**Air-powered toy car kit**

**Who and why**
- For children from 8 years, sold in toy shops and to schools.
- They build a racing car, fill it with air by hand and watch it drive off. It teaches how pressure does work, with no battery to buy.

**Goals**
- Runs at least 15 m on one fill on a hard floor, and reaches 3 m/s.
- A fill takes at most 15 strokes, none harder than 120 N.
- Everything needed for filling stays on the car.
- The child can see the engine working.

**Limits**
- Ready to drive: at most 215 mm long, 130 mm wide and 90 mm high.
- Mass: at most 270 g.
- Built with small hand tools, without liquid glue or soldering.

**Loads and safety**
- Survives a hand leaning on it with 50 N.
- A child who goes on pumping must not be able to burst it; excess air has to escape.
- Meets EN 71-1 and EN 71-3. No leaded metal.

**Volume and cost**
- 60,000 kits a year.
- Shop price about €30, which leaves about €7 for the packed kit ex works, tooling spread over three years.

**Fits with**
- Nothing outside the car; it runs on ordinary indoor floors.

**Open**
- Processes, suppliers and materials are the designer's choice.

## Design

**What the brief means in numbers**

I aim for 2.5 bar in a 94 cm³ tank. The pressure parts are designed for 2.9 bar, for the child who adds two strokes. A hand leaning squarely over one axle puts 25 N on each of its wheels. At 270 g the car weighs 2.65 N. I assume that a tenth of that, 0.27 N, is drag.

**Where the air is made and kept**

1. **Pump bore 21.5 mm, stroke 60 mm.** The area is 363 mm², so 2.5 bar needs 91 N and 2.9 bar 105 N. A 30 mm bore would need 177 N, over the limit. A 15 mm bore would need about 25 strokes. This one needs about 12.

2. **The pump lies along the car, and its handle is the front bumper.** Standing up, the 72 mm barrel, a 15 mm handle and 5 mm of floor clearance make 92 mm, over the 90 mm limit. Lying down, the barrel fits a trough under the tank. The hood lifts 72° to give access to the handle.

3. **The tank is also the canopy.** A round bottle 40 mm across and about 88 mm long inside, with round ends, would hold the same air, fit above the pump and carry pressure in a thinner wall. It would still need a canopy over it, which the cost aim speaks against. The price of a shaped tank is bending in its walls, so they are 3 mm polycarbonate with rounded inside corners. I estimate 15 to 20 MPa there at 2.5 bar, so up to 23 MPa at 2.9 bar, against a yield of about 60 MPa. Polycarbonate under lasting load can craze well below yield, so long and repeated fills are to be tested; if the corners craze, they need a larger radius.

4. **The tank is screwed, not glued.** The lid sees about 3,700 mm² × 0.29 N/mm² = 1,070 N. Twelve M2 screws take 89 N each, or 43 MPa. A rubber cord in a groove seals the joint.

5. **So far only the tube lets excess air out.** A 1 mm hole in the tank's nozzle lies under the silicone tube, which should lift there at about 4 bar. That is too late for parts designed for 2.9 bar: under a hard tube, at 4.5 bar, the tank's corners could see 20 MPa × 4.5 / 2.5 = 36 MPa. Before release the tank needs a relief valve that lets it fill to 2.5 bar but never pass 2.9 bar. The model still lacks this valve. Its seat, spring and place have to be worked out: on a 3 mm seat it must stay shut at 1.8 N and be open by 2.0 N, wide enough to pass a whole stroke's air. Trials must show that the springs keep within that band.

**An engine that a child can see**

6. **One clear cylinder, 8.8 mm bore, 6 mm stroke.** At 2.5 bar the piston pushes with 61 mm² × 0.25 = 15 N. Piston and rod are one acetal piece, so the piston rocks. A nose on its crown pushes the inlet poppet open as it passes the top, and tank air shuts the poppet again, so there is no spring. The bore widens at the bottom to let spent air past the ring.

7. **One gear stage, 20 to 45 teeth, module 0.9.** At most the engine gives 15 N × 6 mm = 0.09 J a turn, or 0.014 N m. I count on half, 0.007 N m.

| Rear drive | Push at the floor | Drag |
|---|---|---|
| Crank straight on the axle | 0.007 / 0.0245 = 0.29 N | 0.27 N |
| Through 2.25:1 | 0.64 N | 0.27 N |

   Direct drive has almost nothing left to accelerate with. With the gears, one crank turn is 68 mm of floor, so 3 m/s needs 2,630 rpm. The peak tooth force is about 53 N mm / 9 mm = 6 N, some 5 MPa at the tooth root. The pinion is PA6 and the wheel acetal, as unlike plastics run better together.

8. **Plain moulded bearings.** The crank turns on a 4 mm stub of the left chassis and on the round end of its steel rod in the right one. At 2.9 bar the stub takes about 10 N × 14.2 mm / 6.3 mm³ = 23 MPa, about half of what ABS bears once. But the load returns with every turn and the stub's root is sharp: the root needs a radius, and its fatigue life has to be worked out. Ball bearings would spend the cost aim on loads that do not need them.

**Carrying it all on four wheels**

9. **Two chassis halves, split along the centre plane.** Axle, crank and the frame's screws all run across the car, so each half carries its bearings and closes over them. The deck, pump and rear bumper hang on spigots between the halves.

10. **Steel rear axle, 3 mm hexagon.** Under the leaning hand it sees 25 N × 18.2 mm / 2.8 mm³ = 160 MPa. Drawn C45 yields above 500 MPa and carries that; plastic does not. It contains no added lead, and the hexagon drives wheels and gear without keys.

11. **Front wheels on ABS pins.** Each pin has a 6 mm journal: 25 N × 9.9 mm / 21 mm³ = 12 MPa.

**Making 60,000 kits**

- Injection moulding for the car's 34 designs and the gear's jig: ABS for body, chassis, wheels, pump plunger and jig; polycarbonate for the pressure parts; acetal for piston, poppets, axle gear and bushes; PA6 for the crank halves.
- Shells, fenders, fillers, chassis halves and wheels are drawn along the axles, in two-plate tools without slides.
- The pump barrel's bore has only 0.1° of draft, so that its ring stays 0.5 to 0.75 mm tight all the way. It needs a polished core and a stripper plate.
- Both valves use the same poppet and the same seat ring.
- The two rods are sawn from drawn hexagon bar and turned at their ends. Foam pads are die cut with adhesive backs, and the tank gasket is pressed rubber.
- Bought: five O-rings, ten 2.2 × 6.5 tapping screws, twelve M2 × 8 screws with nuts, 2.5 × 5 mm silicone tube, and silicone oil.
- The tube from pump to tank is the only hose. There are no cables.

**Building it, and opening it again**

1. Screw handle and piston to the pump rod and fit the ring. Click the check valve onto the barrel, slide the plunger in and close the two rod guides round it.
2. Press the nuts into the tank bottom, push the tube on dry, lay the gasket and screw the tank shut. Fit the inlet valve.
3. Build the crank round the piston.
4. Turn the cylinder into the deck, fit the neck's O-ring, add the tank and clip the collar over the joint. Push the oiled piston in from below and connect the pump.
5. Tap the axle into its gear, to depth in the kit's jig. This is a block with a hole 24 mm deep: the gear lies on it with its outer face down, and the axle stops on the hole's floor. The block still has to be drawn.
6. Lay everything in the right chassis and slip in the right axle bush. Close the left half, drive three screws and slip in the left bush.
7. Add rail, cowl and tail plug, then fillers, shells with the hood between them, fenders and wheels.

Service is the weak side. The nose screw lies under a fender and the fender's screw behind a front wheel, whose pin is not made to come out.

**Check against the brief**

| Target | Verdict |
|---|---|
| 15 m a fill | To be tested; estimate 20 to 30 m |
| 3 m/s | To be tested; estimate about 4 m/s |
| 15 strokes, 120 N | Strokes met by calculation: 12. Force to be tested: the air alone takes 91 N, or 105 N on the 14th stroke, and ring friction comes on top |
| Filling gear on the car | Met |
| Engine visible | Met: clear cylinder |
| 215 × 130 × 90 mm | Met: about 193 × 114 × 80 mm |
| 270 g | Met by estimate: 215 to 240 g, to be weighed |
| Hand tools, no liquid glue | Met once the gear's jig, not yet in the model, is in the box |
| 50 N hand | Axle and front pins hold, even with all 50 N on one wheel (320 MPa in the C45, and 24 MPa in ABS that yields at about 45); the whole car to be tested |
| No burst when over-pumped | Not met: the tube may lift only at 4.5 bar; to be tested once a valve holds the tank to 2.9 bar |
| EN 71-1, EN 71-3 | To be tested |
| No leaded metal | Met for the axle and crank rod, in C45; to be confirmed for the bought screws and nuts |
| 60,000 a year | Met by estimate: with one cavity per design, a shift of 2,000 h a year leaves 60 s a shot for pieces used twice, 120 s for the rest; walls of up to about 3 mm need some 20 to 40 s |
| Ordinary indoor floors | To be tested on carpet, for drag and for fibres in the axle gear, which clears the floor by only 3.2 mm |
| €7 ex works | Not costed: prices for all pieces, relief valve included, and for the moulds over 180,000 kits are needed before release. Served by the tank as canopy, plain bearings, shared valve parts and two-plate tools |

**Trade-offs I accept**

- The tube's relief pressure follows its hardness, about 3 to 4.5 bar, which I accept only behind a valve that holds the tank to 2.9 bar. A soft tube could bleed close to a full fill. At 4 bar the handle already needs 145 N.
- The engine needs its silicone oil. Dry, I expect it to stall. Trials must show how many fills one oiling lasts.
- The thick tank wall costs mass.

design.py (build123d, millimetres) builds the pieces and their assembly, and ends with product, the parts list, where each made piece names the folder of its shop programs. Its other words: bodies: what moves as one, the first standing still; joins: how the copies of a body hold; joints: a tree, each at 0 in the pose drawn; after: joints that move first; holds_by: the pair that keeps a setting, or hand, or load; stops: copies that meet at the end of a range; loops: pins that close a linkage; couples: gears, screws, belts and cables; followers: pushed along until they touch; rolls: how it runs on the floor; order: each copy with the way it comes from, and how far; show: about six seconds of the product at work; along: threaded on before the wire is fixed; tube: a soft hose that may be pinched shut; limbs: a latch, tab or flap that bends as part of its piece; yearly: how many are made in a year; spec: the ratings, loads, sizes and flows of such a product; turn: leaves its place by turning; drives: what moves each axis. Part 1 of 3:

FILE: design.py
"""Air engine racer: a hand pump fills the tank, and a one-cylinder air engine drives the rear wheels."""

import functools
import math

from build123d import *


# The nose points to -x and the front axle is at x = 0. Tank, engine, deck and shells are laid out
# on the deck plane, which rises toward the tail: u runs along it, w stands square to it.
TILT = 10
WALL = 1.6
GRIP = 0.05  # interference of a pressed peg
SLIP = 0.14  # play of a peg that only locates
PLAY = 0.25  # running clearance of a moulded bearing, on the diameter
GAP = 0.2  # seam between two panels
DRAFT = 0.6  # on core pins, ribs and bores
LAND = 2.8  # length of a straight, gripping seat
LEAD = 0.3  # lead-in chamfer of a peg or a socket
CUT = Mode.SUBTRACT


def on_deck(x, z):
    """The deck coordinates (u, w) of a place given level with the floor."""
    spot = Vector(x, z).rotate(Axis.Z, -TILT)
    return spot.X, spot.Y


def polar(centre, radius, angle):
    return centre[0] + radius * math.cos(math.radians(angle)), centre[1] + radius * math.sin(math.radians(angle))


def rise(run, angle):
    return run * math.tan(math.radians(angle))


# Wheels and axles
WHEELBASE = 108
FOAM = 2
FRONT_RIM, FRONT_WIDTH, FRONT_INNER, FRONT_PADS, FRONT_STEP = 16, 11, 43, 4, 5.5
REAR_RIM, REAR_WIDTH, REAR_INNER, REAR_PADS, REAR_STEP = 22.5, 22, 34, 5, 12
FRONT_JOG, REAR_JOG = 2.5, 3.5  # how far a rim rib steps aside
RIB_WIDTH, RIB_HEIGHT, PAD_GAP = 1.2, 1.4, 1.9
FRONT_HEIGHT, REAR_HEIGHT = FRONT_RIM + FOAM, REAR_RIM + FOAM
FRONT_AXLE, REAR_AXLE = on_deck(0, FRONT_HEIGHT), on_deck(WHEELBASE, REAR_HEIGHT)
REAR_TURN, REAR_SLOT_ANGLE, REAR_BAR_ANGLE, FRONT_BAR_ANGLE = -120, 54, 8, 112
FRONT_TURN = 45 + math.degrees(FRONT_JOG / 2 / FRONT_RIM)
PIN_JOURNAL, PIN_NECK, PIN_SEAT = 6.2, 9, 7  # the journal runs on, unsplit, into the shell
SHANK, PRONG, PRONG_BARB = 4, 8.2, 0.42  # the split shanks of the wheel pins and the tail plug
PIN_ROOT, PIN_REACH = PIN_JOURNAL - 2 * rise(PIN_NECK, DRAFT), PIN_SEAT + PRONG
HEX, ROD_TIP, AXLE_LENGTH, CRANK_ROD_LENGTH = 3, 2.4, 90, 19
AXLE_RINGS, AXLE_RING_D, AXLE_RING_WIDTH = (4,), 2.7, 1.3  # a groove at each end, for the bead in the wheel
BUSH_D, BUSH_COLLAR, END_FLOAT = 7, 27, 0.35  # the axle floats so far to either side

# Ten tapping screws 2.2 x 6.5
SCREW_PILOT, SCREW_CLEAR, SCREW_WELL, SCREW_FLOOR = 1.7, 2.5, 4.7, 1.4

# Front body: the crest line from the nose over the roof (its tail end lies beyond the shells), and the section below it
CREST = [(-29, 2), (-32, 18), (-28.4, 33), (-18.6, 45), (-5, 52.6), (7, 55.7), (25, 58.2), (45, 60.4), (66, 62.1), (86, 62.8),
         (106, 62), (128, 54), (140, 32), (139, 10), (134, -10)]
WAIST, SHOULDER, FULLNESS = 32.2, 21, 2.15
TUCK_FROM, TUCK = 33, 0.0003  # the flank rolls in toward its lower edge
NOSE_BLEND, FLANK_BLEND = 15, 5.5  # lengths over which the body swells out to the fender
FENDER_Y, FENDER_R, ARCH_Y, ARCH_R, SILL_Z = 38.6, 28.2, 53.6, 19.5, 13
SHELL_END, FORK_FRONT, FORK_LOW, FORK_HIGH = 86, 55.3, 31.3, 48.4
FLANK_SCREW, FLANK_SEAT, PANEL_LINE, PANEL_LINE_W = (79.3, 27), 30.4, 0.6, 29.4
SKIRT_CORNER, SKIRT_TIP = (28.7, 19.5), (20.4, SILL_Z)
SEAM = ((-1.2, 53.6), (-10.3, 42.2))  # the hood's rear edge, from the side
PLATE_FRONT, PLATE_R = -21.3, 26.3
NOSE_SCREW = on_deck(-9.9, 41.2)
FENDER_SCREW_R, FENDER_PEG_R, FENDER_PEG_ANGLES, PEG, WEB_ARC = 15.7, 23, (17, 137), 3, 64
STRAP = [(0, 4.6), (17, 5), (FENDER_Y - 0.2, SILL_Z + 0.2), (FENDER_Y - 0.8, SILL_Z + 1.7), (16.6, 6.6), (0, 6.2)]
VENT_PITCH, VENT_R, VENT_FLOOR = 3.1, 25.7, FENDER_Y + 1.4
TANK_RIBS = [16.5 + 12 * k for k in range(6)]

# Hood
HINGE, HINGE_PIN, HOOD_SWING, HOOD_EDGE_Z = (-6.8, 51), 2.8, 72, 30
TONGUE_HALF, HINGE_HALF = 6.5, 10
HOOD_LOBE, LOBE_HALF, LOBE_R = 4.5, 2, 0.8  # clicks past a finger of each shell, and these hold the hood both shut and up
DETENT_D, DETENT_ANGLE, DETENT_TIP, DETENT_ROOT = 2.5, -HOOD_SWING / 2 - TILT, 4.7, 25
DETENT = polar(on_deck(*HINGE), 5.1, DETENT_ANGLE)

# Tank: half the plan of its wall, from the tail forward
TANK_PLAN = [(100.8, 0), (100.1, 7), (96.8, 14), (90, 19.8), (78, 23), (62, 23.8), (45, 23.1), (30, 20.7), (18, 16.3), (11, 10.8), (8.3, 5.4), (7.7, 0)]
TANK_WALL, TANK_CORNER, TANK_JOINT, TANK_FLOOR = 3, 3.5, 41.2, 17.5  # 15 to 20 MPa in the corners at 2.5 bar
FLANGE, FLANGE_TOP, FLANGE_BOTTOM = 5.2, 43.6, 38.3
TANK_SCREWS, TANK_SCREW_OUT = [(103, 10), (87.7, 23.8), (67.4, 26.6), (44.5, 26), (24, 22), (7.2, 11.2)], 2.8
CANOPY = [(3, 55.4, 95), (25, 58.2, 80), (50, 60.8, 64), (75, 62.9, 54), (105, 64.6, 46)]  # u, height of the ridge, radius across
GASKET_CORD, GASKET_OUT, GROOVE_WIDTH, GROOVE_DEPTH = 1.5, -0.9, 1.9, 1.15
TANK_DOWELS, DOWEL = [(56, 26.6), (56, -26.6)], 2
NUT_FLATS, NUT_HEIGHT = 4, 1.6
TROUGH_R, NOZZLE_U, NOZZLE_W = 14.2, 93.5, 16.4
NOZZLE_D, BARB, BARB_LENGTH, AIRWAY = 3.5, 4.5, 2.7, 1.2  # the tube holds on a barb to about 5.5 bar
TANK_SHANK, FITTING_SHANK = 6, 3  # the nozzles' lengths behind their barbs
BLEED, BLEED_W = 1, 14  # a hole in the tank's nozzle, under the tube, which lifts there at about 4 bar and lets the excess out
EYE_END, EYE_HALF, EYE_LUG = 109.5, 3.5, 1.8  # the eye rests on a step of the deck, and its lug hangs on a peg of the chassis

# Engine
CYLINDER_U, CYLINDER_D, CYLINDER_BORE, CYLINDER_TOP, CYLINDER_FOOT = 118, 12, 8.8, 56, 11.4
VALVE_W, NECK_D, NECK_END = 50.5, 11.6, 106.7
NECK_BORE, SPIGOT_D, SPIGOT_END, STEM_BORE = 7.7, 5.3, 104.6, 2.4
CHAMBER_D, FLUTE = 3.85, 1.2  # close round the inlet poppet's head, so that the air drags it shut behind the piston's nose
TOE_R, TOE_HALF, TOE_HEIGHT = 6.6, 1.8, 1.5  # the bayonet that holds the cylinder down on the deck
FLARE_W, FLARE_LENGTH, FLARE = 42.6, 1.5, 0.25  # the bore widens, and lets the spent air past the ring at the bottom of the stroke
RING_ROOT = 5.7  # the engine ring floats clear of its groove's root, and only its own size holds it on the wall
POPPET_LENGTH, POPPET_HEAD, POPPET_STEM, POPPET_LIFT = 12.7, 3.6, 1.6, 1.2
POPPET_SEAT = 1.5  # from the back of the shut poppet to the middle of its ring
SEAT_BORE, SEAT_CORD, SEAT_POCKET, SEAT_DEPTH = 2.5, 1.3, 5.2, 1.05  # the seat rings and their pockets
INLET_RING = SPIGOT_END - SEAT_DEPTH / 2
COLLAR_PEG, COLLAR_FOOT, COLLAR_FRONT, COLLAR_BARB_END, COLLAR_RIBS = (108.6, 8.6), 45.6, 102.7, 105.3, 0.95
THROW, ROD_LENGTH, CRANK_PIN, PIN_FLAT, PIN_GRIP = 3, 10.4, 3, 1, 3.2
RING_SLANT = 9  # on the way down the ring lies within 9 degrees of square and seals; on the way up it cocks to 26 and lets the air out
MODULE, PINION_TEETH, GEAR_TEETH, BACKLASH = 0.9, 20, 45, 0.16
CENTRES = MODULE * (PINION_TEETH + GEAR_TEETH) / 2
GEAR_ROOM = 1.3  # round the axle gear's tips, in the chassis's notch and at the tank's corner
RELIEF_SLOPE, RELIEF_HALF = 35, 7  # the cone that gives that room at the tank
CRANK = (CYLINDER_U, REAR_AXLE[1] + math.sqrt(CENTRES**2 - (CYLINDER_U - REAR_AXLE[0]) ** 2))
MESH_ANGLE = math.degrees(math.atan2(CRANK[1] - REAR_AXLE[1], CRANK[0] - REAR_AXLE[0]))
ROD_ANGLE = math.degrees(math.asin(THROW / ROD_LENGTH))
TEETH_IN, TEETH_OUT, HUB_OUT, WEB_Y, WEB_BACK, WEB_END = 14.6, 19.4, 21, 2.3, 8.5, 22.5  # from the centre plane
PINION_IN, PINION_OUT, PINION_FLANGE = TEETH_IN - 0.7, TEETH_OUT - 0.7, 1.1
STUB, STUB_END = 4, 7  # the crank turns on a stub of the left chassis
JOURNAL, JOURNAL_LENGTH, JOURNAL_BORE = 2.85, 14, 3  # and on the round end of its steel rod in the right one

# Chassis, deck and rail
CHASSIS_Y, CHASSIS_TAIL, BEARING_OUT = 24.8, 139.9, 26.8
PUMP_SCREW, DECK_SCREW, TAIL_SCREW = (74, 24), (130, 24), (135.2, 31)  # the second on the deck plane
LUG, LUG_HOLE, PILOT, DECK_PEG = 3, 4.6, 1, (106.8, 31)
FILLER_PEG, FILLER_Y, FILLER_UNDER, FILLER_END = (91.5, 28), 31.7, 30.2, 105.7
DECK_UNDER, DECK_TOP, DECK_FRONT, DECK_SEAM = 39.6, 41.1, 82, 0.4
RAIL_PLAN = [(50, 35.1), (72, 34.7), (92, 34.3), (107, 33.8), (120, 31.4), (132.8, 21.8), (138.6, 10.5), (140.3, 0)]
CHANNEL_PLAN = [(50, 30.7), (72, 30.5), (92, 30.3), (107, 30.1), (120, 28.7), (131.5, 20.4), (136.8, 10), (138.4, 0)]
RAIL_BAND, RAIL_CHAMFER, RAIL_LIP, RAIL_FOOT, RAIL_NOSE, RAIL_GROOVE = (34.3, 44.6), 3.2, 5.1, 4.3, 68, (72, 39)
RAIL_PEG_W, RAIL_TAB, RAIL_FIT = 36.2, 137.2, 0.1
EXHAUST, EXHAUST_D, EXHAUST_PITCH = (114.8, 23.5), 1.6, 2.6

# Rear cowl: its profile from the side, at five distances from the centre plane
COWL = {0: [(100, 45), (121.5, 43.2), (137, 34), (145.8, 21), (149.6, 6), (150.6, -10)],
        25: [(100, 44), (121, 42.2), (135.4, 33.4), (144.2, 20.5), (147.8, 6), (148.8, -10)],
        38: [(100, 41.5), (120, 40), (133.4, 32), (141.4, 19.5), (144.8, 5.5), (145.7, -10)],
        47: [(100, 38.3), (119, 37.2), (131.4, 29.8), (138.8, 18.3), (141.8, 5.5), (142.7, -10)],
        57: [(100, 33), (118, 32.5), (128.6, 26.9), (135.5, 17), (138.4, 5.5), (139.2, -10)]}
COWL_Y, COWL_FLOOR, COWL_SLOPE, RIDGE_BLEND, COWL_HEM_Z = 56.8, 31.2, 33, 3, 20.6
COWL_CATCH = (111.5, 27.6)
PLUG_AT, PLUG_ANGLE, PLUG_BUSH, PLUG_SEAT = (145, 21.6), 24, 7.2, 1.7
BUMPER_FACE, BUMPER_BACK = 146.5, 140
BUMPER_PLAN = [(-36.5, COWL_HEM_Z), (36.5, COWL_HEM_Z), (32, 38.8, 7), (-32, 38.8, 7)]
BUMPER_PAD = [(-33.4, COWL_HEM_Z, 0.5), (33.4, COWL_HEM_Z, 0.5), (29.8, 36, 5), (-29.8, 36, 5)]

# Pump
PUMP_Z, STROKE = 22, 60
BARREL_MOUTH, BARREL_END, BARREL_R = -7, 65.2, 13.7
BARREL_BORE, BORE_DRAFT = 21.5, 0.1  # nearly parallel, so that the ring is 0.5 to 0.75 tight all the way
OUTLET_Z, OUTLET_D, FITTING_R, FITTING_BAND, FITTING_SHOULDER = 14.6, 7.4, 5.1, 74, 78.3
OUTLET_SPIGOT, OUTLET_END, FITTING_FLOOR, TUBE_D, TUBE_BORE, TUBE_BEND = 5.1, 73, 76.5, 5, 2.5, 6.5
FITTING_MOUTH, OUTLET_RING = OUTLET_END - LAND, OUTLET_END + SEAT_CORD / 2
LATCH_END, LATCH_FACE, LATCH_Y, LATCH_THICK, LATCH_BARB, TOOTH_HALF = 65.7, 67.1, 4.65, 1.2, 0.45, 0.9  # two latches of the fitting click over teeth of the outlet
LATCH_ROOM = 0.2  # the fitting goes so much further on than it sits, and the seat ring draws it back against the teeth
LUG_END, LUG_SLACK = 4.3, 0.6  # the barrel's lug is an eye on a spigot of the chassis; it takes the pull, and is slack on the push
ROD_HALF, ROD_HIGH, ROD_FRONT, ROD_JOINT, ROD_LAP = 7, 7.5, -35.5, -17.6, 1.8
ROD_WEB, ROD_INSIDE, PISTON_TONGUE = 0.75, 5.6, 12  # half sizes of the rod's web and channel; the piston's tongue is screwed into it
GUIDE_PLATE, GUIDE_PEG_X, GUIDE_SEAT = BARREL_MOUTH - 0.1, -10, 16
PISTON_BACK = GUIDE_PLATE + STROKE
PISTON_R, PISTON_FACE, PISTON_SCREW = 10.45, BARREL_END - 2 - PISTON_BACK, 7
GATE_ROOM = 0.7  # between the rod's rib and the tongue's end, where the piston is gated
PUMP_GROOVE = (5.4, 8.7)  # from the back of the piston; the ring floats in it and lets air in on the pull
HANDLE_FRONT, HANDLE_R, HANDLE_HALF, HANDLE_BACK, HANDLE_SCREW = -42.2, 105, 38.3, -25.6, -31.8
HANDLE_PAD_ARC, HANDLE_PAD_Z = 39, (PUMP_Z - ROD_HIGH, PUMP_Z + 5)

DECK = Rot(0, -TILT, 0)  # X is u, Z is w
SIDE = Rot(90, 0, 0)  # X is x, Y is z, Z points out of the left side
FLANK = DECK * SIDE  # X is u, Y is w, Z points out of the left side
ALONG = Rot(0, 90, 0)  # Z points to the tail, X down
PLUG = DECK * Pos(PLUG_AT[0], 0, PLUG_AT[1]) * Rot(0, 90 - PLUG_ANGLE, 0)  # Z points out of the cowl's seat


# ---------------------------------------------------------------- drafted features


def outline(corners, z=0.0, inset=0.0):
    """A closed wire at height z through corners (x, y) or (x, y, radius), moved inward by inset."""
    spots = [Vector(c[0], c[1], z) for c in corners]
    turn = math.copysign(1, sum(a.cross(b).Z for a, b in zip(spots, spots[1:] + spots[:1])))
    bends = []
    for k, spot in enumerate(spots):
        before, after = (spot - spots[k - 1]).normalized(), (spots[(k + 1) % len(spots)] - spot).normalized()
        spot = spot + Vector(0, 0, turn).cross(before + after) * (inset / (1 + before.dot(after)))
        if len(corners[k]) == 2:
            bends.append([spot])
            continue
        radius = max(corners[k][2] - inset * math.copysign(1, turn * before.cross(after).Z), 0.2)
        half = math.acos(before.dot(after)) / 2
        middle = spot + (after - before).normalized() * radius * (1 / math.cos(half) - 1)
        bends.append([spot - before * radius * math.tan(half), middle, spot + after * radius * math.tan(half)])
    edges = []
    for bend, following in zip(bends, bends[1:] + bends[:1]):
        edges += [Edge.make_three_point_arc(*bend)] if len(bend) == 3 else []
        edges.append(Edge.make_line(bend[-1], following[0]))
    return Wire(edges)


def prism(corners, z0, z1, draft=1.0, inset=0.0):
    """The outline raised from z0 to z1, narrowing by the draft."""
    if not draft:
        return Solid.extrude(Face(outline(corners, z0, inset)), (0, 0, z1 - z0))
    return Solid.make_loft([outline(corners, z0, inset), outline(corners, z1, inset + rise(abs(z1 - z0), draft))], ruled=True)


def oblong(x0, x1, y0, y1, *radius):
    return [(x0, y0, *radius), (x1, y0, *radius), (x1, y1, *radius), (x0, y1, *radius)]


def both_sides(half):
    """An outline that is the same left and right, from its half at +y."""
    return [*half, *((c[0], -c[1], *c[2:]) for c in reversed(half) if c[1])]


def post(at, d, z0, z1, draft=1.0):
    """A round boss or core pin, d across at z0 and narrowing toward z1."""
    base, length = Plane((at[0], at[1], z0), x_dir=(1, 0, 0), z_dir=(0, 0, z1 - z0)), abs(z1 - z0)
    return Solid.make_cone(d / 2, d / 2 - rise(length, draft), length, base) if draft else Solid.make_cylinder(d / 2, length, base)


def lying_post(y, z, d, x0, x1, draft=0.0):
    """The same along X."""
    return ALONG * post((-z, y), d, x0, x1, draft)


def peg(at, d, z0, z1, draft=0.0):
    """A post with a lead-in on its tip."""
    tip, neck = d / 2 - rise(abs(z1 - z0), draft), z1 - math.copysign(LEAD, z1 - z0)
    return Pos(at[0], at[1]) * turned((0, z0), (d / 2, z0), (tip, neck), (tip - LEAD, z1), (0, z1))


def socket(at, d, z0, z1, draft=0.0):
    """A hole with a lead-in at its mouth, which lies at z0."""
    end, lead = d / 2 - rise(abs(z1 - z0), draft), math.copysign(LEAD, z1 - z0)
    return Pos(at[0], at[1]) * turned((0, z0 - lead), (d / 2 + 2 * LEAD, z0 - lead), (d / 2, z0 + lead), (end, z1), (0, z1))


def hex_socket(z0, z1, flats=HEX - GRIP):
    """The seat of a hexagon, with a lead-in at z0."""
    lead = math.copysign(0.7, z1 - z0)
    seat = prism([polar((0, 0), flats / math.sqrt(3), 60 * k) for k in range(6)], z0, z1, 0)
    return seat + post((0, 0), flats + 1, z0, z0 + lead, 40)


def nozzle_outline(shank):
    """A barbed nozzle from its shoulder to its tip: (radius, length)."""
    return [(NOZZLE_D / 2, 0), (NOZZLE_D / 2, shank), (BARB / 2, shank), (BARB / 2, shank + 0.3), (TUBE_BORE / 2 + 0.05, shank + BARB_LENGTH)]


def shank_slit(length):
    return prism(oblong(-3, 3, -0.85, 0.85), -length - 2, PRONG - length, DRAFT)


def split_shank(length):
    """A shank below z = 0, whose two barbed prongs click behind a hole of that length"""
    with BuildPart() as shank:
        add(post((0, 0), SHANK, -length, 0, -DRAFT))
        for side in (-1, 1):
            add(post((0, side * PRONG_BARB), SHANK, -length, -length - 1.7, 18))
        add(shank_slit(length), mode=CUT)
    return shank.part


def half_section(*points):
    """The sketch of a round piece, to be revolved about Z: points are (radius, z)."""
    return Face(Wire.make_polygon([(r, 0, z) for r, z in points]))


def turned(*points):
    return Solid.revolve(half_section(*points), 360, Axis.Z)


def plan_curve(half, z, out, closed):
    """A smooth curve, the same left and right, through the points of a half plan, moved outward by out."""
    spots = [Vector(u, y, z) for u, y in both_sides(half)]
    spots = spots[3:] + spots[:3] if closed else spots
    knots = [0.0]
    for a, b in zip(spots, spots[1:] + spots[:closed]):
        knots.append(knots[-1] + (b - a).length)
    curve = Edge.make_spline(spots, periodic=closed, parameters=knots)
    turn = 1 if closed else -1
    moved = [s + curve.tangent_at(s).cross(Vector(0, 0, turn)) * out for s in spots]
    return Edge.make_spline(moved, periodic=closed, parameters=knots)


def tank_ring(w, out):
    return Wire([plan_curve(TANK_PLAN, w, out, True)])


def rail_ring(w, out, plan=RAIL_PLAN):
    curve = plan_curve(plan, w, out, False)
    return Wire([curve, Edge.make_line(curve @ 1, curve @ 0)])


def stack(ring, *levels):
    """A solid through a plan at several (height, outward offset) levels."""
    return Solid.make_loft([ring(*level) for level in levels], ruled=True)


def slab(ring, w0, w1, *shape):
    """A plan raised from w0 to w1."""
    return Solid.extrude(Face(ring(w0, *shape)), (0, 0, w1 - w0))


# ---------------------------------------------------------------- front body


@functools.cache
def skin(under=0.0):
    """The body from hood to waist, in the flank's frame, or what lies deeper than under in it. Its sections fan out from the front axle."""
    hub, line, steps = Vector(*FRONT_AXLE), Edge.make_spline([Vector(*p) for p in CREST]), 14
    tops = [line @ (k / 35) + (line % (k / 35)).cross(Vector(0, 0, under)) for k in range(36)]
    crest, seam, sections = Edge.make_spline(tops), FENDER_R - 1.12 * under, []
    for top in tops:
        way, reach = (top - hub).normalized(), (top - hub).length

        def waist(r):
            spot = hub + way * r
            depth = min(crest.distance_to(spot) / (SHOULDER - under), 1)
            tuck = TUCK * (max(way.X, 0) * max(TUCK_FROM - spot.Y, 0)) ** 2
            return (WAIST - under) * (1 - (1 - depth) ** FULLNESS) ** (1 / FULLNESS) * (1 - tuck)

        blend = FLANK_BLEND + (NOSE_BLEND - FLANK_BLEND) * (1 - max(way.X, 0) ** 2) ** 1.5
        swell = FENDER_Y / waist(seam) - 1
        radii = [reach - (reach - seam + 1.5) * (math.sin(1.35 * k / steps) / math.sin(1.35)) ** 2 for k in range(1, steps + 1)]
        left = [hub + way * r + Vector(0, 0, waist(r) * (1 + swell * math.exp((seam - r) / blend))) for r in radii]
        spots = [*(Vector(p.X, p.Y, -p.Z) for p in reversed(left)), top, *left]
        corners = [spots[-1], hub + way * 12 + Vector(0, 0, 44), hub + way * 12 - Vector(0, 0, 44), spots[0]]
        sections.append(Wire([Edge.make_spline(spots, parameters=list(range(len(spots)))), *map(Edge.make_line, corners, corners[1:])]))
    return Solid.make_loft(sections)


def ahead_of_seam(gap):
    """All that lies ahead of the hood's seam, from the side."""
    top, low = (Vector(*p) for p in SEAM)
    way = (top - low).normalized()
    back, ahead = way.cross(Vector(0, 0, gap)), way.cross(Vector(0, 0, -50))
    return [(p.X, p.Y) for p in (low - way * 45 + back, top + way * 20 + back, top + way * 20 + ahead, low - way * 45 + ahead)]


def shell_wells(left):
    """The wells of a side shell that open to the outside: place, diameter at the bottom, and height of the bottom."""
    return [(NOSE_SCREW, SCREW_WELL, SCREW_FLOOR if left else 8), (on_deck(GUIDE_PEG_X, PUMP_Z), 3.6, GUIDE_SEAT + LAND),
            (FLANK_SCREW, SCREW_WELL + 0.3, FLANK_SEAT)]


def flank_groove():
    """The panel line that runs on from the filler and round the flank screw."""
    u, w = FLANK_SCREW
    with BuildPart() as groove:
        with BuildSketch(Plane.XY.offset(FLANK_SEAT - 1)):
            with BuildLine():
                CenterArc(FLANK_SCREW, 4.5, -90, 124)
            trace(line_width=PANEL_LINE)
            with Locations((u + 5.8, PANEL_LINE_W)):
                Rectangle(4.4, PANEL_LINE)
            with Locations((u, w - 6.1)):
                Rectangle(PANEL_LINE, 3.6)
        extrude(amount=4, dir=(0, 0, 1))
        add(skin(PANEL_LINE / 2), mode=CUT)
    return groove.part


def side_shell(left):
    inner, top = FENDER_Y - WALL, FENDER_Y - 0.5
    hinge, guide = on_deck(*HINGE), on_deck(GUIDE_PEG_X, PUMP_Z)
    pegs = [polar(FRONT_AXLE, FENDER_PEG_R, a - TILT) for a in FENDER_PEG_ANGLES]
    fender_screw = polar(FRONT_AXLE, FENDER_SCREW_R, 90 - TILT)
    side_view = [(SHELL_END, 70), (SHELL_END, FORK_HIGH), (FORK_FRONT, FORK_HIGH, 6), (FORK_FRONT, FORK_LOW, 6), (SHELL_END, FORK_LOW), (SHELL_END, 20.6),
                 (62, 20.4, 120), (40, 17.4, 35), on_deck(*SKIRT_CORNER), on_deck(*SKIRT_TIP), on_deck(PLATE_FRONT, SILL_Z), on_deck(PLATE_FRONT, 75)]
    with BuildPart() as posts:  # bosses that run into the wall
        add(post(NOSE_SCREW, 7.8, top, 0, 0.7))
        add(post(hinge, HINGE_PIN + 2.7, 30, TONGUE_HALF + 0.3, DRAFT))
        add(post(DETENT, DETENT_D, DETENT_TIP, top, -DRAFT))
        add(post(FLANK_SCREW, 7.6, 33, FLANK_SEAT - 1.2))
        for u in TANK_RIBS:
            add(prism(oblong(u - 0.7, u + 0.7, 32 if u < FORK_FRONT else FORK_HIGH + 0.3, 62), top - 0.5, 14, 0.5))
        add(prism(oblong(SHELL_END - WALL - 0.4, SHELL_END - 0.2, FORK_HIGH + 0.3, 62), 33, 18))
        add(skin(WALL / 2), mode=Mode.INTERSECT)
    with BuildPart() as room:
        add(skin(WALL))
        add(post(FRONT_AXLE, 2 * PLATE_R + 0.2, -45, 45, 0))
        split(bisect_by=Plane.XY.offset(inner), keep=Keep.BOTTOM)
    with BuildPart() as hood_opening:
        add(prism(ahead_of_seam(0), -1, FENDER_Y + 1, DRAFT))
        add(post(FRONT_AXLE, 2 * PLATE_R, inner - 0.5, FENDER_Y + 2, 0), mode=CUT)
    tank_room = stack(tank_ring, (20, 0.3), (FLANGE_BOTTOM - 2.6, 0.3), (FLANGE_BOTTOM - 0.1, FLANGE + 0.2), (FLANGE_TOP + 0.1, FLANGE + 0.2),
                      (FLANGE_TOP + 0.6, 0.3), (70, 0.1))
    with BuildPart() as shell:
        add(skin())
        add(post(FRONT_AXLE, 52, -45, 45, 0))
        add(prism(side_view, 0, FENDER_Y, 0), mode=Mode.INTERSECT)
        add(room.part, mode=CUT)
        add(posts.part & prism(side_view, 0, top, 0))
        add(hood_opening.part, mode=CUT)
        add(flank_groove(), mode=CUT)
        add(SIDE.inverse() * tank_room, mode=CUT)
        add(SIDE.inverse() * prism(both_sides([(-4, 12), (0.4, TONGUE_HALF + 0.2), (1.3, TONGUE_HALF + 0.2)]), 50.2, 60, 0), mode=CUT)
        # the wheel plate's bosses, its front rim, and the strap under the pump
        add(post(FRONT_AXLE, PIN_ROOT + 3.2, top, FENDER_Y - PIN_SEAT - WALL))
        add(post(FRONT_AXLE, SHANK + 3.4, FENDER_Y - PIN_SEAT, FENDER_Y - PIN_REACH + 0.1))
        add(post(guide, 6.8, top, GUIDE_SEAT, 0.7))
        add(post(fender_screw, 4.8, top, 31.4))
        for at in pegs:
            add(post(at, 5.8, top, FENDER_Y - LAND - 1.4))
        add(Rot(0, 0, -TILT) * prism(oblong(PLATE_FRONT + 0.1, PLATE_FRONT + 1.6, SILL_Z + 0.1, 31), top, 30))
        for z in (17.5, 27.5):
            add(Rot(0, 0, -TILT) * prism(oblong(PLATE_FRONT + 1, -14.5, z - 0.6, z + 0.6), top, 32))
        add(Rot(0, 0, -TILT) * Solid.make_loft([Wire.make_polygon([(x + lean * y, z, y) for y, z in STRAP]) for x, lean in ((-7.5, 0.02), (7.5, -0.02))]))
        for at, d, bottom in shell_wells(left):
            add(post(at, d, bottom, FENDER_Y + 1, -0.55), mode=CUT)
        add(post(NOSE_SCREW, SCREW_CLEAR if left else SCREW_PILOT + 0.1, -1, 9, DRAFT), mode=CUT)
        add(post(FLANK_SCREW, SCREW_WELL + 0.2, FLANK_SEAT + 1, 34, -40), mode=CUT)
        add(post(FLANK_SCREW, SCREW_CLEAR, 28, 34, 0), mode=CUT)
        add(post(fender_screw, SCREW_PILOT + 0.1, 40, 32.6, DRAFT), mode=CUT)
        add(socket(FRONT_AXLE, PIN_ROOT + 0.1, FENDER_Y, FENDER_Y - PIN_SEAT, DRAFT), mode=CUT)
        add(socket(FRONT_AXLE, SHANK + SLIP + 0.2, FENDER_Y - PIN_SEAT, FENDER_Y - PIN_REACH, DRAFT), mode=CUT)
        add(socket(guide, PEG - GRIP, GUIDE_SEAT, 23), mode=CUT)
        add(post(hinge, HINGE_PIN + 0.8, -1, TONGUE_HALF + 0.3, DRAFT), mode=CUT)
        add(socket(hinge, HINGE_PIN + PLAY, TONGUE_HALF + 0.3, HINGE_HALF + 0.3, DRAFT), mode=CUT)
        add([socket(at, PEG - GRIP, FENDER_Y, FENDER_Y - LAND - 0.1) for at in pegs], mode=CUT)
        if not left:
            mirror(about=Plane.XY, mode=Mode.REPLACE)
    return shell.part


def make_left_shell():
    return side_shell(True)


def make_right_shell():
    return side_shell(False)


def make_hood():
    x, z = HINGE
    notch = both_sides([(20, 15), (HOOD_EDGE_Z - 0.2, 11.5), (HOOD_EDGE_Z + 1.4, 9, 3), (35.3, 7, 4)])
    gooseneck = [(x - 5.6, z + 3), (x - 5.4, z - 3.8, 1.5), (x - 1.7, z - 3.8, 1.5), (x + 0.8, z - 0.7), (x - 1, z + 0.2), (x - 2.4, z - 2.2),
                 (x - 3.65, z - 2.2), (x - 3.75, z + 3)]
    half = prism(ahead_of_seam(-GAP), 0, FENDER_Y - GAP, DRAFT)
    with BuildPart() as hood:
        add(FLANK * (half + half.mirror(Plane.XY)))
        split(bisect_by=Plane.XY.offset(HOOD_EDGE_Z), keep=Keep.TOP)
        add(ALONG.inverse() * prism(notch, 20, 45, 0), mode=CUT)
        add(FLANK * skin(WALL), mode=CUT)
        add(SIDE * prism(gooseneck, -TONGUE_HALF, TONGUE_HALF, 0))
        add(FLANK * skin(), mode=Mode.INTERSECT)
        add([SIDE * peg(HINGE, HINGE_PIN, 0, side * HINGE_HALF) for side in (-1, 1)])
        lobe = [(x, z - 1), (x + HOOD_LOBE, z - LOBE_HALF, LOBE_R), (x + HOOD_LOBE, z + LOBE_HALF, LOBE_R), (x, z + 1)]
        add(SIDE * prism(lobe, -TONGUE_HALF, TONGUE_HALF, 0))
    return hood.part


def fender_vents():
    slot = prism(oblong(-0.6, 0.6, VENT_R - 1.9, VENT_R + 1.9, 0.55), VENT_FLOOR, ARCH_Y, -DRAFT)
    return [Pos(k * VENT_PITCH, 0) * slot for k in (-1, 0, 1)]


def fender(left):
    base, lip = FENDER_Y, ARCH_Y
    cut_off = [(-40, SILL_Z), SKIRT_TIP, (2 * SKIRT_CORNER[0] - SKIRT_TIP[0], 2 * SKIRT_CORNER[1] - SKIRT_TIP[1]), (40, 60), (-40, 60)]
    with BuildPart() as wing:
        with BuildSketch(Plane.XZ):
            with BuildLine():
                ThreePointArc((FENDER_R, base), (24.3, base + 9.3), (ARCH_R + 1.3, lip))
                Polyline((ARCH_R + 1.3, lip), (ARCH_R, lip), (ARCH_R, lip - 1))
                ThreePointArc((ARCH_R, lip - 1), (22.9, base + 8.6), (FENDER_R - 1.7, base))
                Line((FENDER_R - 1.7, base), (FENDER_R, base))
            make_face()
        revolve(axis=Axis.Z)
        add(prism([(x, z - FRONT_HEIGHT) for x, z in cut_off], base - 1, lip + 1, 0), mode=Mode.INTERSECT)
        # a web drops from the arch to the fixing tab
        web = Solid.revolve(half_section((ARCH_R - 0.4, base), (ARCH_R + 0.9, base), (ARCH_R + 1.2, lip - 1.2), (ARCH_R - 0.1, lip - 0.6)), WEB_ARC, Axis.Z)
        add(Rot(0, 0, 90 - WEB_ARC / 2) * web)
        add(prism([(-10, 17), (0, FENDER_SCREW_R - 4.2, 4), (10, 17), (5.5, 19.3), (-5.5, 19.3)], base, base + SCREW_FLOOR, 0))
        add(post((0, FENDER_SCREW_R), SCREW_CLEAR, base - 1, base + 2, 0), mode=CUT)
        for angle in FENDER_PEG_ANGLES:
            at = polar((0, 0), FENDER_PEG_R, angle)
            add(post(at, 3.6, base, base + 13, -1) & post((0, 0), 2 * FENDER_R + 6.4, base - 1, base + 14, 37))
            add(peg(at, PEG - GRIP - SLIP, base, base - LAND, 1))
        add(fender_vents(), mode=CUT)
        if not left:
            mirror(about=Plane.XY, mode=Mode.REPLACE)
    return wing.part


def make_left_fender():
    return fender(True)


def make_right_fender():
    return fender(False)


def filler(left):
    start, under = SHELL_END + GAP, FILLER_UNDER
    with BuildPart() as strip:
        add(prism([(start, 20.6), (89.8, 20.6), (94.5, 27.6, 7), (FILLER_END, 28.4), (FILLER_END, FORK_LOW), (start, FORK_LOW)], under, FILLER_Y, 0))
        add(prism(oblong(start, start + 1.4, 23, 30), under, under - 2, 0))
        add(prism(oblong(start - 2.8, start + 1, 23, 30), under - 0.8, under - 2, 0))  # tucks behind the shell
        add(peg(FILLER_PEG, PEG, under, under - LAND))
        add(prism(oblong(start - 1, 93.5, PANEL_LINE_W - PANEL_LINE / 2, PANEL_LINE_W + PANEL_LINE / 2, 0.25), FILLER_Y - PANEL_LINE / 2, FILLER_Y + 1, 0), mode=CUT)
        if not left:
            mirror(about=Plane.XY, mode=Mode.REPLACE)
    return strip.part


def make_left_filler():
    return filler(True)


def make_right_filler():
    return filler(False)


# ---------------------------------------------------------------- rear body


def lesser(a, b, blend):
    """The lesser of two heights, with the corner between them rounded."""
    return min(a, b) - max(blend - abs(a - b), 0) ** 2 / (4 * blend)


@functools.cache
def dome(under=0.0):
    """The cowl before it is trimmed, or what lies deeper than under in it: a barrel over the rear wheels, dished on top for the rail."""
    stations = sorted({side * y for y in COWL for side in (-1, 1)})
    barrel = Shell.make_loft([Wire([Edge.make_spline([Vector(u, y, w) for u, w in COWL[abs(y)]], parameters=list(range(6)))]) for y in stations]).face()
    floor, sections = Face(rail_ring(0, rise(under, COWL_SLOPE / 2) - 2.2)), []
    for across in range(37):
        spots = []
        for along in range(31):
            spot, normal = barrel.position_at(along / 30, across / 36), barrel.normal_at(along / 30, across / 36)
            spot -= Vector(normal.X, 0, normal.Z) * math.copysign(under / (1 - normal.Y**2), normal.X + normal.Z)
            out = floor.distance_to(Vector(spot.X, spot.Y, 0))
            dish = COWL_FLOOR - under + rise(out, COWL_SLOPE) * min(0.5 + out / 4, 1)
            spots.append(Vector(spot.X, spot.Y, lesser(spot.Z, dish, RIDGE_BLEND)))
        corners = [spots[-1], Vector(spots[0].X, spots[0].Y, spots[-1].Z), spots[0]]
        sections.append(Wire([Edge.make_spline(spots, parameters=list(range(len(spots)))), *map(Edge.make_line, corners, corners[1:])]))
    return Solid.make_loft(sections)


def cowl_brow(side, under=0.0):
    """The plane of the face above a rear tyre; its normal points forward."""
    low, peak, tip = Vector(106.4, 34 * side, COWL_FLOOR), Vector(113.4, 45.4 * side, 39), Vector(119, 56.5 * side, COWL_FLOOR)
    normal = (peak - low).cross(tip - low).normalized() * side
    return Plane(low - normal * under, z_dir=normal)


def bumper_place():
    return Pos(BUMPER_FACE, 0, 0) * Rot(90, 90, 0)


def cowl_body(under=0.0):
    """The dome with its two brows, or what lies deeper than under in it."""
    with BuildPart() as body:
        add(dome(under))
        for side in (-1, 1):
            split(bisect_by=cowl_brow(side, under), keep=Keep.BOTTOM)
        if under < WALL:
            add(prism(oblong(FILLER_END + GAP - 2 * under, 160, -COWL_Y - under, COWL_Y + under), -20, 60, 0), mode=Mode.INTERSECT)
            fillet([e for e in body.edges() if (e @ 0.5).Z > 35], 1.5)
    return body.part


def cowl_port():
    """The hole under the tail bush's flange"""
    return lying_post(0, PLUG_AT[1] - 0.3, PLUG_BUSH + 0.8, PLUG_AT[0] - 5, PLUG_AT[0] + 40, -DRAFT)


def make_cowl():
    from_car = DECK.inverse()
    slot = both_sides([(90, CHASSIS_Y + 0.3), (129.6, CHASSIS_Y + 0.3, 1), (129.6, 7), (RAIL_TAB + 0.15, 7)])
    with BuildPart() as cowl:
        add(cowl_body())
        add(cowl_body(WALL), mode=CUT)
        add(from_car * prism(oblong(80, 160, -60, 60), -20, COWL_HEM_Z, 0), mode=CUT)
        add(prism(oblong(90, 126, -60, 60), -20, 26, 0), mode=CUT)
        add(prism(oblong(90, 112, -33.2, 33.2), 20, 28.4, 0), mode=CUT)
        for side in (-1, 1):
            add(SIDE * post(REAR_AXLE, 2 * REAR_HEIGHT + 1.5, 33.2 * side, 60 * side, 0), mode=CUT)
            add(prism(oblong(COWL_CATCH[0] - 1.6, COWL_CATCH[0] + 1.6, side * COWL_CATCH[1] - 1.1, side * COWL_CATCH[1] + 1.1), 28.6, 33, 0), mode=CUT)
        add(prism(slot, 20, 45, 0), mode=CUT)
        add(from_car * bumper_place() * prism(BUMPER_PLAN, -12, 5, 0, -1.6), mode=CUT)
        add(from_car * PLUG * post((0, 0), 15, 0, 3, -30), mode=CUT)
        add(cowl_port(), mode=CUT)
    return cowl.part


def make_tail_bush():
    with BuildPart() as bush:
        bore = SHANK / 2 + PRONG_BARB + 0.05
        revolve(half_section((bore, PLUG_SEAT), (5.9, PLUG_SEAT), (7.3, 0.6), (7.3, 0), (PLUG_BUSH / 2 + 0.15, 0), (PLUG_BUSH / 2, -1.8), (bore, -1.8)), Axis.Z)
    return bush.part


def slotted_head(d, top, angle=0):
    """The recess of a hub cap, with a bar left across it."""
    with BuildPart() as recess:
        add(post((0, 0), d, top + 0.5, top - 0.9, 8))
        add(Rot(0, 0, angle) * prism(oblong(-d, d, -0.8, 0.8), top - 1.2, top + 1, 3), mode=CUT)
    return recess.part


def make_tail_plug():
    with BuildPart() as plug:
        revolve(half_section((0, 2.6), (4.5, 2.6), (4.9, 2.2), (5, 0), (0, 0)), Axis.Z)
        add(split_shank(PRONG))
        add(slotted_head(7.8, 2.6, 90), mode=CUT)
    return plug.part


def bumper_lug_hole(length):
    return Pos(0, TAIL_SCREW[1], TAIL_SCREW[0] - BUMPER_FACE) * lying_post(0, 0, LUG_HOLE, -2, length)


def make_rear_bumper():
    depth, eye, z = BUMPER_BACK - BUMPER_FACE, TAIL_SCREW[0] - BUMPER_FACE, TAIL_SCREW[1]
    with BuildPart() as bumper:
        add(Solid.make_loft([outline(BUMPER_PLAN, z, inset) for z, inset in ((depth, -1.4), (-1.8, -1.3), (0, 0))], ruled=True))
        add(Solid.make_loft([outline(BUMPER_PLAN, z, inset) for z, inset in ((depth - 1, 0.1), (-2.5, 0.25), (-WALL, 0.9))], ruled=True), mode=CUT)
        # two ribs pass a knock to the chassis, and a lug hangs on its tail screw
        for y in (-19, 19):
            add(prism(oblong(y - 0.7, y + 0.7, COWL_HEM_Z - 0.4, 39.2), -1.2, depth))
        lug = [(1.2, z - 4.1), (3.9 - eye, z - 3.9, 3.7), (3.9 - eye, z + 3.9, 3.7), (1.2, z + 4.1)]
        add(ALONG * prism(lug, -2, 2, 0) & prism(oblong(-LUG / 2 - 0.1, LUG / 2 + 0.1, 0, 50), -1, -20, DRAFT))
        add(bumper_lug_hole(2), mode=CUT)
    return bumper.part


def make_bumper_pad():
    with BuildPart() as pad:
        extrude(Face(outline(BUMPER_PAD)), FOAM, dir=(0, 0, 1))
    return pad.part


def rail_room():
    low, high = RAIL_BAND
    return stack(rail_ring, (20, -RAIL_FOOT), (low - 1.6, -RAIL_FOOT), (low + 1, 0, CHANNEL_PLAN), (high - 0.6, 0, CHANNEL_PLAN), (high + 2.4, -RAIL_LIP),
                 (60, -RAIL_LIP))


def rail_noses():
    """The bevels that run the rail's arms into the shells."""
    front = FORK_FRONT - 1
    return [prism([(front, side * 31.6), (RAIL_NOSE + 4, side * 35.8), (RAIL_NOSE + 4, side * 60), (front, side * 60)], 0, 80, 0) for side in (-1, 1)]


def make_rail():
    """Drawn with Z along the deck, the way that it leaves its mould."""
    low, high, (band_low, band_high), front = FORK_LOW + RAIL_FIT, FORK_HIGH - RAIL_FIT, RAIL_BAND, FORK_FRONT + GAP
    start, level = RAIL_GROOVE
    lean = rise(90, 0.52)
    with BuildPart() as groove:
        add(prism(oblong(start, 150, -40, 40), level - 0.8, level + 0.8, 0))
        add(stack(rail_ring, (level - 1, 0.3), (level, -0.6), (level + 1, 0.3)), mode=CUT)
    with BuildPart() as rail:
        add(stack(rail_ring, (low - 0.4, -RAIL_CHAMFER - 0.4), (band_low, 0), (band_high, 0), (high + 0.4, -RAIL_CHAMFER - 0.4)))
        add(SIDE * prism([(front, low, 5.8), (front + 90, low + lean), (front + 90, high - lean), (front, high, 5.8)], -40, 40, 0), mode=Mode.INTERSECT)
        add(rail_room(), mode=CUT)
        add(rail_noses(), mode=CUT)
        add(groove.part, mode=CUT)
        add(ALONG * peg((-RAIL_PEG_W, 0), PEG, 139, 133.4, 0))
        add(prism(oblong(RAIL_TAB - 1.7, RAIL_TAB, -4, 4), 32.6, COWL_FLOOR - 1.4, 0))  # the cowl's slot ends behind this tab
    with BuildPart() as upright:
        add(ALONG.inverse() * rail.part)
    return upright.part


def exhaust_holes():
    """Three slanting rows that follow the rail."""
    spots = [Vector(k, row).rotate(Axis.Z, -45) * EXHAUST_PITCH for row in (-1, 0, 1) for k in range(abs(row), 6)]
    return [(EXHAUST[0] + s.X, EXHAUST[1] + s.Y) for s in spots]


def gear_hump(under=0.0):
    """The hump over the crank gear, or what lies deeper than under in it."""
    radius, near, far = MODULE * (PINION_TEETH + 2) / 2 + 2.1 - under, PINION_IN - PINION_FLANGE - 2 + under, HUB_OUT + 0.8 - under
    with BuildPart() as hump:
        add(SIDE * post(CRANK, 2 * radius, near - 1, far + 1, 0) & prism(oblong(100, 136, -far, -near), DECK_UNDER - under, 50, 2))
        if not under:
            fillet([e for e in hump.edges() if e.bounding_box().max.Z > DECK_TOP and e.bounding_box().size.X > 5], 1.2)
    return hump.part


def deck_fin():
    """It guards the cylinder from behind."""
    back = CYLINDER_U + CYLINDER_D / 2 + 0.2
    side_view = [(back, DECK_TOP - 0.5), (134.9, DECK_TOP - 0.5), (134.7, 49, 3), (129.7, 54.5, 3), (back + 0.2, 54.5)]
    with BuildPart() as fin:
        add(SIDE * prism(side_view, -2, 2, 0) & prism(oblong(120, 140, -1.75, 1.75), DECK_TOP - 1, 60))
        fillet([e for e in fin.edges() if abs(e.center().Y) > 1 and e.center().X > back + 1 and e.center().Z > DECK_TOP], 0.7)
    return fin.part


def deck_eye_room():
    """Room for the tank's eye and its lug, which slide in from the front."""
    end, half = EYE_END + 0.15, EYE_HALF + 0.15
    return prism(oblong(100, end, -half, half), FLANGE_BOTTOM, 45, 0) + prism(oblong(100, end, EYE_LUG - 0.15, half), 35, 45, 0)


def rail_socket():
    """The hole for the rail's peg."""
    return ALONG * socket((-RAIL_PEG_W, 0), PEG + SLIP, 136.25, 133)

def make_deck():
    eye_floor, cylinder, sunk = FLANGE_BOTTOM, (CYLINDER_U, 0), DECK_TOP - DECK_SEAM
    with BuildPart() as deck:
        add(slab(rail_ring, DECK_UNDER, DECK_TOP, -0.25, CHANNEL_PLAN))
        split(bisect_by=Plane.YZ.offset(DECK_FRONT), keep=Keep.TOP)
        add(slab(tank_ring, 30, 50, FLANGE + 0.3), mode=CUT)
        # a sunken border round the tank and its collar
        add(slab(tank_ring, sunk, 50, FLANGE + 2.8), mode=CUT)
        add(prism(oblong(100, 112.5, -14.4, 14.4), sunk, 50, 0), mode=CUT)
        add(gear_hump())
        add(gear_hump(DECK_TOP - DECK_UNDER), mode=CUT)
        add(post(cylinder, 2 * TOE_R + 2.1, DECK_UNDER, DECK_TOP + 1.5))
        add(deck_fin())
        add(post(cylinder, CYLINDER_FOOT + SLIP, DECK_UNDER - 1, DECK_TOP + 2, 0), mode=CUT)
        keyway = prism(oblong(CYLINDER_U - TOE_HALF - 0.15, CYLINDER_U + TOE_HALF + 0.15, -9, 9), 30, 50, 0)  # passes the toes
        add(post(cylinder, 2 * TOE_R + 0.3, DECK_UNDER - 1, DECK_TOP + 2, 0) & keyway, mode=CUT)
        for spot in exhaust_holes():
            add(post(spot, EXHAUST_D, DECK_UNDER - 1, DECK_TOP + 1, 0), mode=CUT)
        # a sunken step for the tank's eye, with a slot for its lug
        add(prism(oblong(DECK_PEG[0] - 0.4, EYE_END + 1.4, -EYE_HALF - 1.6, EYE_HALF + 1.6), DECK_UNDER, eye_floor - 1.4, 0))
        add(prism(oblong(DECK_PEG[0] - 2.8, EYE_END, -EYE_HALF, EYE_HALF), eye_floor, eye_floor - 1.4, 0))
        add(deck_eye_room(), mode=CUT)
        # two hangers tie the deck to the chassis, ahead of the cylinder and behind it; the socket takes the rail's peg
        for (u, w), radius, top, hole in ((DECK_PEG, 2.6, eye_floor - 1, PEG + SLIP), (DECK_SCREW, 4, DECK_UNDER + 0.5, LUG_HOLE)):
            hanger = [(u - radius - 0.1, top), (u - radius + 0.05, w - radius, radius - 0.2), (u + radius - 0.05, w - radius, radius - 0.2), (u + radius + 0.1, top)]
            add(SIDE * prism(hanger, -2, 2, 0) & prism(oblong(100, 140, -LUG / 2 - 0.15, LUG / 2 + 0.15), DECK_TOP - 1, 10, 0.7))
            add(SIDE * post((u, w), hole, -3, 3, 0), mode=CUT)
        add(prism(oblong(133.2, 136.3, -3.1, 3.1), DECK_UNDER, RAIL_PEG_W - 3))
        add(rail_socket(), mode=CUT)
        # catches for the cowl's tabs
        u, y = COWL_CATCH
        catch = [(u - 1.5, DECK_UNDER + 0.5), (u - 1.4, COWL_FLOOR - 0.7), (u - 0.6, COWL_FLOOR - 0.7), (u + 1.4, COWL_FLOOR + 0.1), (u + 1.5, DECK_UNDER + 0.5)]
        for side in (-1, 1):
            add(SIDE * prism(catch, side * y - 2, side * y + 2, 0) & prism(oblong(100, 120, -side * y - 0.95, -side * y + 0.95), DECK_TOP - 1, 25, 0.7))
    return deck.part


CHASSIS_SHELF = COWL_FLOOR - WALL - 0.1
CHASSIS_BELLY = [(*on_deck(BARREL_END + 0.1, 17.2), 5), on_deck(86, 15.4), (*on_deck(WHEELBASE + 1, 12), 20), on_deck(130, COWL_HEM_Z),
                 on_deck(CHASSIS_TAIL, COWL_HEM_Z),
                 on_deck(CHASSIS_TAIL, 36), (142.3, 18), (136.3, CHASSIS_SHELF)]
CHASSIS_FACET = Plane((76, 20, CHASSIS_Y), z_dir=(-0.36, -0.3, 1))
CHASSIS_SCREWS = (on_deck(*PUMP_SCREW), DECK_SCREW, on_deck(*TAIL_SCREW))
CHASSIS_SEAT, CHASSIS_PORT = LUG / 2 + 0.1, 6.2
CHASSIS_HEAD = CHASSIS_SEAT + PILOT + SCREW_FLOOR


def chassis_room(wall):
    """The inside of a chassis half, which is open at the top."""
    with BuildPart() as room:
        add(prism([on_deck(BARREL_END + 0.1, 70), *CHASSIS_BELLY, (115, 65)], -1, CHASSIS_Y - wall, 1, wall))
        split(bisect_by=CHASSIS_FACET.offset(-wall), keep=Keep.BOTTOM)
    return room.part


def chassis_notches(left):
    """Ways through the chassis wall for the pump's outlet and the tube, for the bumper's lug, and for the axle gear."""
    x, z = TAIL_SCREW
    return [prism(oblong(40, 96, -10, 30), -1, CHASSIS_PORT), Rot(0, 0, -TILT) * prism(oblong(x, CHASSIS_TAIL + 1, z - 4.2, z + 4.2), -1, CHASSIS_SEAT, 0),
            *([post(REAR_AXLE, MODULE * (GEAR_TEETH + 2) + 2 * GEAR_ROOM, -1, HUB_OUT + 0.3)] if left else [])]


def chassis_wells(left):
    """The wells that open to the outside: place, diameter at the bottom, and height of the bottom."""
    if left:
        return [(CRANK, 3.4, HUB_OUT + 1.6), *((at, SCREW_WELL, CHASSIS_HEAD) for at in CHASSIS_SCREWS)]
    return [(CRANK, JOURNAL_BORE, WEB_BACK + 8), *((at, 3.8, CHASSIS_SEAT + 3.6) for at in CHASSIS_SCREWS)]


def chassis_half(left):
    inner, top = CHASSIS_Y - WALL, DECK_UNDER + rise(CHASSIS_Y - WALL, 1)
    slot = [(COWL_CATCH[0] + way * 1.6, w) for way, w in ((1, top), (1, COWL_FLOOR - 0.7), (-1, COWL_FLOOR - 0.7), (-1, top))]  # passes the deck's catch
    side_view = [on_deck(BARREL_END + 0.1, 28.6), *CHASSIS_BELLY, (122.6, CHASSIS_SHELF), (122.6, top), *slot, (100, top), (97, FORK_LOW), (76, FORK_LOW),
                 (75, TANK_FLOOR - 0.3)]
    with BuildPart() as posts:
        for at in CHASSIS_SCREWS:
            add(post(at, 7.7 if left else 7, CHASSIS_Y - 0.5, CHASSIS_SEAT, 0.6))
            if not left:
                add(peg(at, LUG_HOLE - 0.1, CHASSIS_SEAT, -CHASSIS_SEAT - PILOT, DRAFT))
        add(Rot(0, 0, -TILT) * prism(oblong(TAIL_SCREW[0], CHASSIS_TAIL - 0.7, TAIL_SCREW[1] - 3.3, TAIL_SCREW[1] + 3.3), CHASSIS_Y - 0.5, CHASSIS_SEAT, DRAFT))
        brace = oblong(BARREL_END + 1, PUMP_SCREW[0] + 11, PUMP_SCREW[1] - 0.7, PUMP_SCREW[1] + 0.7)  # takes the pump's push
        add(Rot(0, 0, -TILT) * prism(brace, CHASSIS_Y - 0.5, CHASSIS_PORT + 0.2, DRAFT))
        split(bisect_by=CHASSIS_FACET.offset(-0.5), keep=Keep.BOTTOM)
    with BuildPart() as half:
        add(prism(side_view, 0, CHASSIS_Y))
        split(bisect_by=CHASSIS_FACET, keep=Keep.BOTTOM)
        add(chassis_room(WALL), mode=CUT)
        add(chassis_notches(left), mode=CUT)
        add(posts.part)
        add(prism(oblong(80, 86, TANK_FLOOR - 1.5, TANK_FLOOR - 0.05), inner + 0.5, 12, DRAFT))  # carries the tank
        # the axle's bearing, and the crank's
        add(post(REAR_AXLE, BUSH_D + 3.6, inner + 0.5, HUB_OUT + 0.6))
        add(post(REAR_AXLE, BUSH_D + 3.6, inner + 0.5, BEARING_OUT))
        add([post(REAR_AXLE, BUSH_D + PLAY, inner + 0.1, end, -DRAFT - 0.2) for end in (20, 30)], mode=CUT)
        if left:
            add(post(CRANK, STUB + 3, inner + 0.5, HUB_OUT + 0.2))
            add(peg(CRANK, STUB, HUB_OUT + 0.2, STUB_END, DRAFT))
            add([socket(at, LUG_HOLE, CHASSIS_SEAT, CHASSIS_SEAT + PILOT) for at in CHASSIS_SCREWS], mode=CUT)
        else:
            (u, w), (peg_u, peg_w) = CRANK, DECK_PEG
            add(post(CRANK, JOURNAL_BORE + 3.8, inner + 0.5, WEB_BACK + 0.2, DRAFT))
            add(post(DECK_PEG, 4.6, inner + 0.5, EYE_HALF + 0.2, DRAFT))
            add(peg(DECK_PEG, PEG, EYE_HALF + 0.2, -CHASSIS_SEAT, DRAFT))
            add(prism(oblong(peg_u, u, peg_w - 2.4, peg_w - 0.6), inner + 0.5, WEB_BACK + 2.5, DRAFT))
            add(prism(oblong(u - 0.8, u + 0.8, w - 11, w), inner + 0.5, WEB_BACK + 2, DRAFT))
            add(socket(CRANK, JOURNAL_BORE, WEB_BACK + 0.2, WEB_BACK + 8), mode=CUT)
        # seats for the shell, the filler, the cowl and the tail plug
        add(post(FLANK_SCREW, 5.2, inner + 0.5, FLANK_SEAT - 1.2))
        add(post(FLANK_SCREW, SCREW_PILOT + 0.1, FLANK_SEAT, inner - 1, DRAFT), mode=CUT)
        add(post(FILLER_PEG, PEG + 2.6, inner + 0.5, FILLER_UNDER))
        add(socket(FILLER_PEG, PEG - GRIP, FILLER_UNDER, FILLER_UNDER - LAND - 0.1), mode=CUT)
        add(post(FILLER_PEG, PEG - 0.2, FILLER_Y, inner - 1), mode=CUT)
        add(prism(oblong(118, 128, CHASSIS_SHELF - 1.4, CHASSIS_SHELF + 0.1), inner + 0.1, CHASSIS_Y + 3, DRAFT))
        add(Pos(*PLUG_AT) * Rot(0, 0, PLUG_ANGLE) * prism(oblong(PLUG_SEAT - PRONG - 0.15, -4.9, -4, 4), inner + 0.5, 0, DRAFT))
        add(FLANK.inverse() * PLUG * post((0, 0), SHANK + 3.4, -5.4, -1.9, 0) & prism(oblong(120, 160, 0, 40), 0, 10, 0))
        add(FLANK.inverse() * PLUG * post((0, 0), SHANK + SLIP, PLUG_SEAT - PRONG - 0.2, 0, -DRAFT), mode=CUT)
        add([post(at, d, bottom, CHASSIS_Y + 1, -0.55) for at, d, bottom in chassis_wells(left)], mode=CUT)
        add([post(at, SCREW_CLEAR if left else SCREW_PILOT + 0.15, -3, 6) for at in CHASSIS_SCREWS], mode=CUT)
        if not left:
            mirror(about=Plane.XY, mode=Mode.REPLACE)
    return half.part


def make_left_chassis():
    return chassis_half(True)


def make_right_chassis():
    return chassis_half(False)


# ---------------------------------------------------------------- tank


@functools.cache
def tank_screw_places():
    """(u, y, direction out of the wall) of the twelve flange screws."""
    wall, places = plan_curve(TANK_PLAN, 0, 0, True), []
    for u, y in both_sides(TANK_SCREWS):
        foot = wall.closest_points(Vector(u, y))[0]
        out = (Vector(u, y) - foot).normalized()
        spot = foot + out * TANK_SCREW_OUT
        places.append((spot.X, spot.Y, math.degrees(math.atan2(out.Y, out.X))))
    return places


def canopy(under):
    sections = []
    for u, ridge, radius in CANOPY:
        eaves = ridge - under - radius + math.sqrt(radius**2 - 28**2)
        corners = [(u, 28, eaves), (u, 28, 30), (u, -28, 30), (u, -28, eaves)]
        sections.append(Wire([Edge.make_three_point_arc(corners[3], (u, 0, ridge - under), corners[0]), *map(Edge.make_line, corners, corners[1:])]))
    with BuildPart() as cap:
        add(stack(tank_ring, (TANK_JOINT - under, -under), (TANK_JOINT + 26, -under - rise(26, 1))))
        add(Solid.make_loft(sections), mode=Mode.INTERSECT)
        fillet([e for e in cap.edges() if e.bounding_box().min.Z > FLANGE_TOP], TANK_CORNER if under else 2)
    return cap.part


def neck_port():
    """The slot from the tank to the back of the inlet poppet, and on past its head"""
    slot = oblong(-VALVE_W - SEAT_POCKET / 2 + 0.15, -VALVE_W + 1.5, -FLUTE / 2, FLUTE / 2, 0.3)
    return ALONG * prism(slot, SPIGOT_END, TANK_PLAN[0][0] - TANK_WALL - 1.5, DRAFT)


def at_tank_screws(shape):
    """A copy at each flange screw, with X pointing out of the tank."""
    return [Pos(u, y) * Rot(0, 0, angle) * shape for u, y, angle in tank_screw_places()]
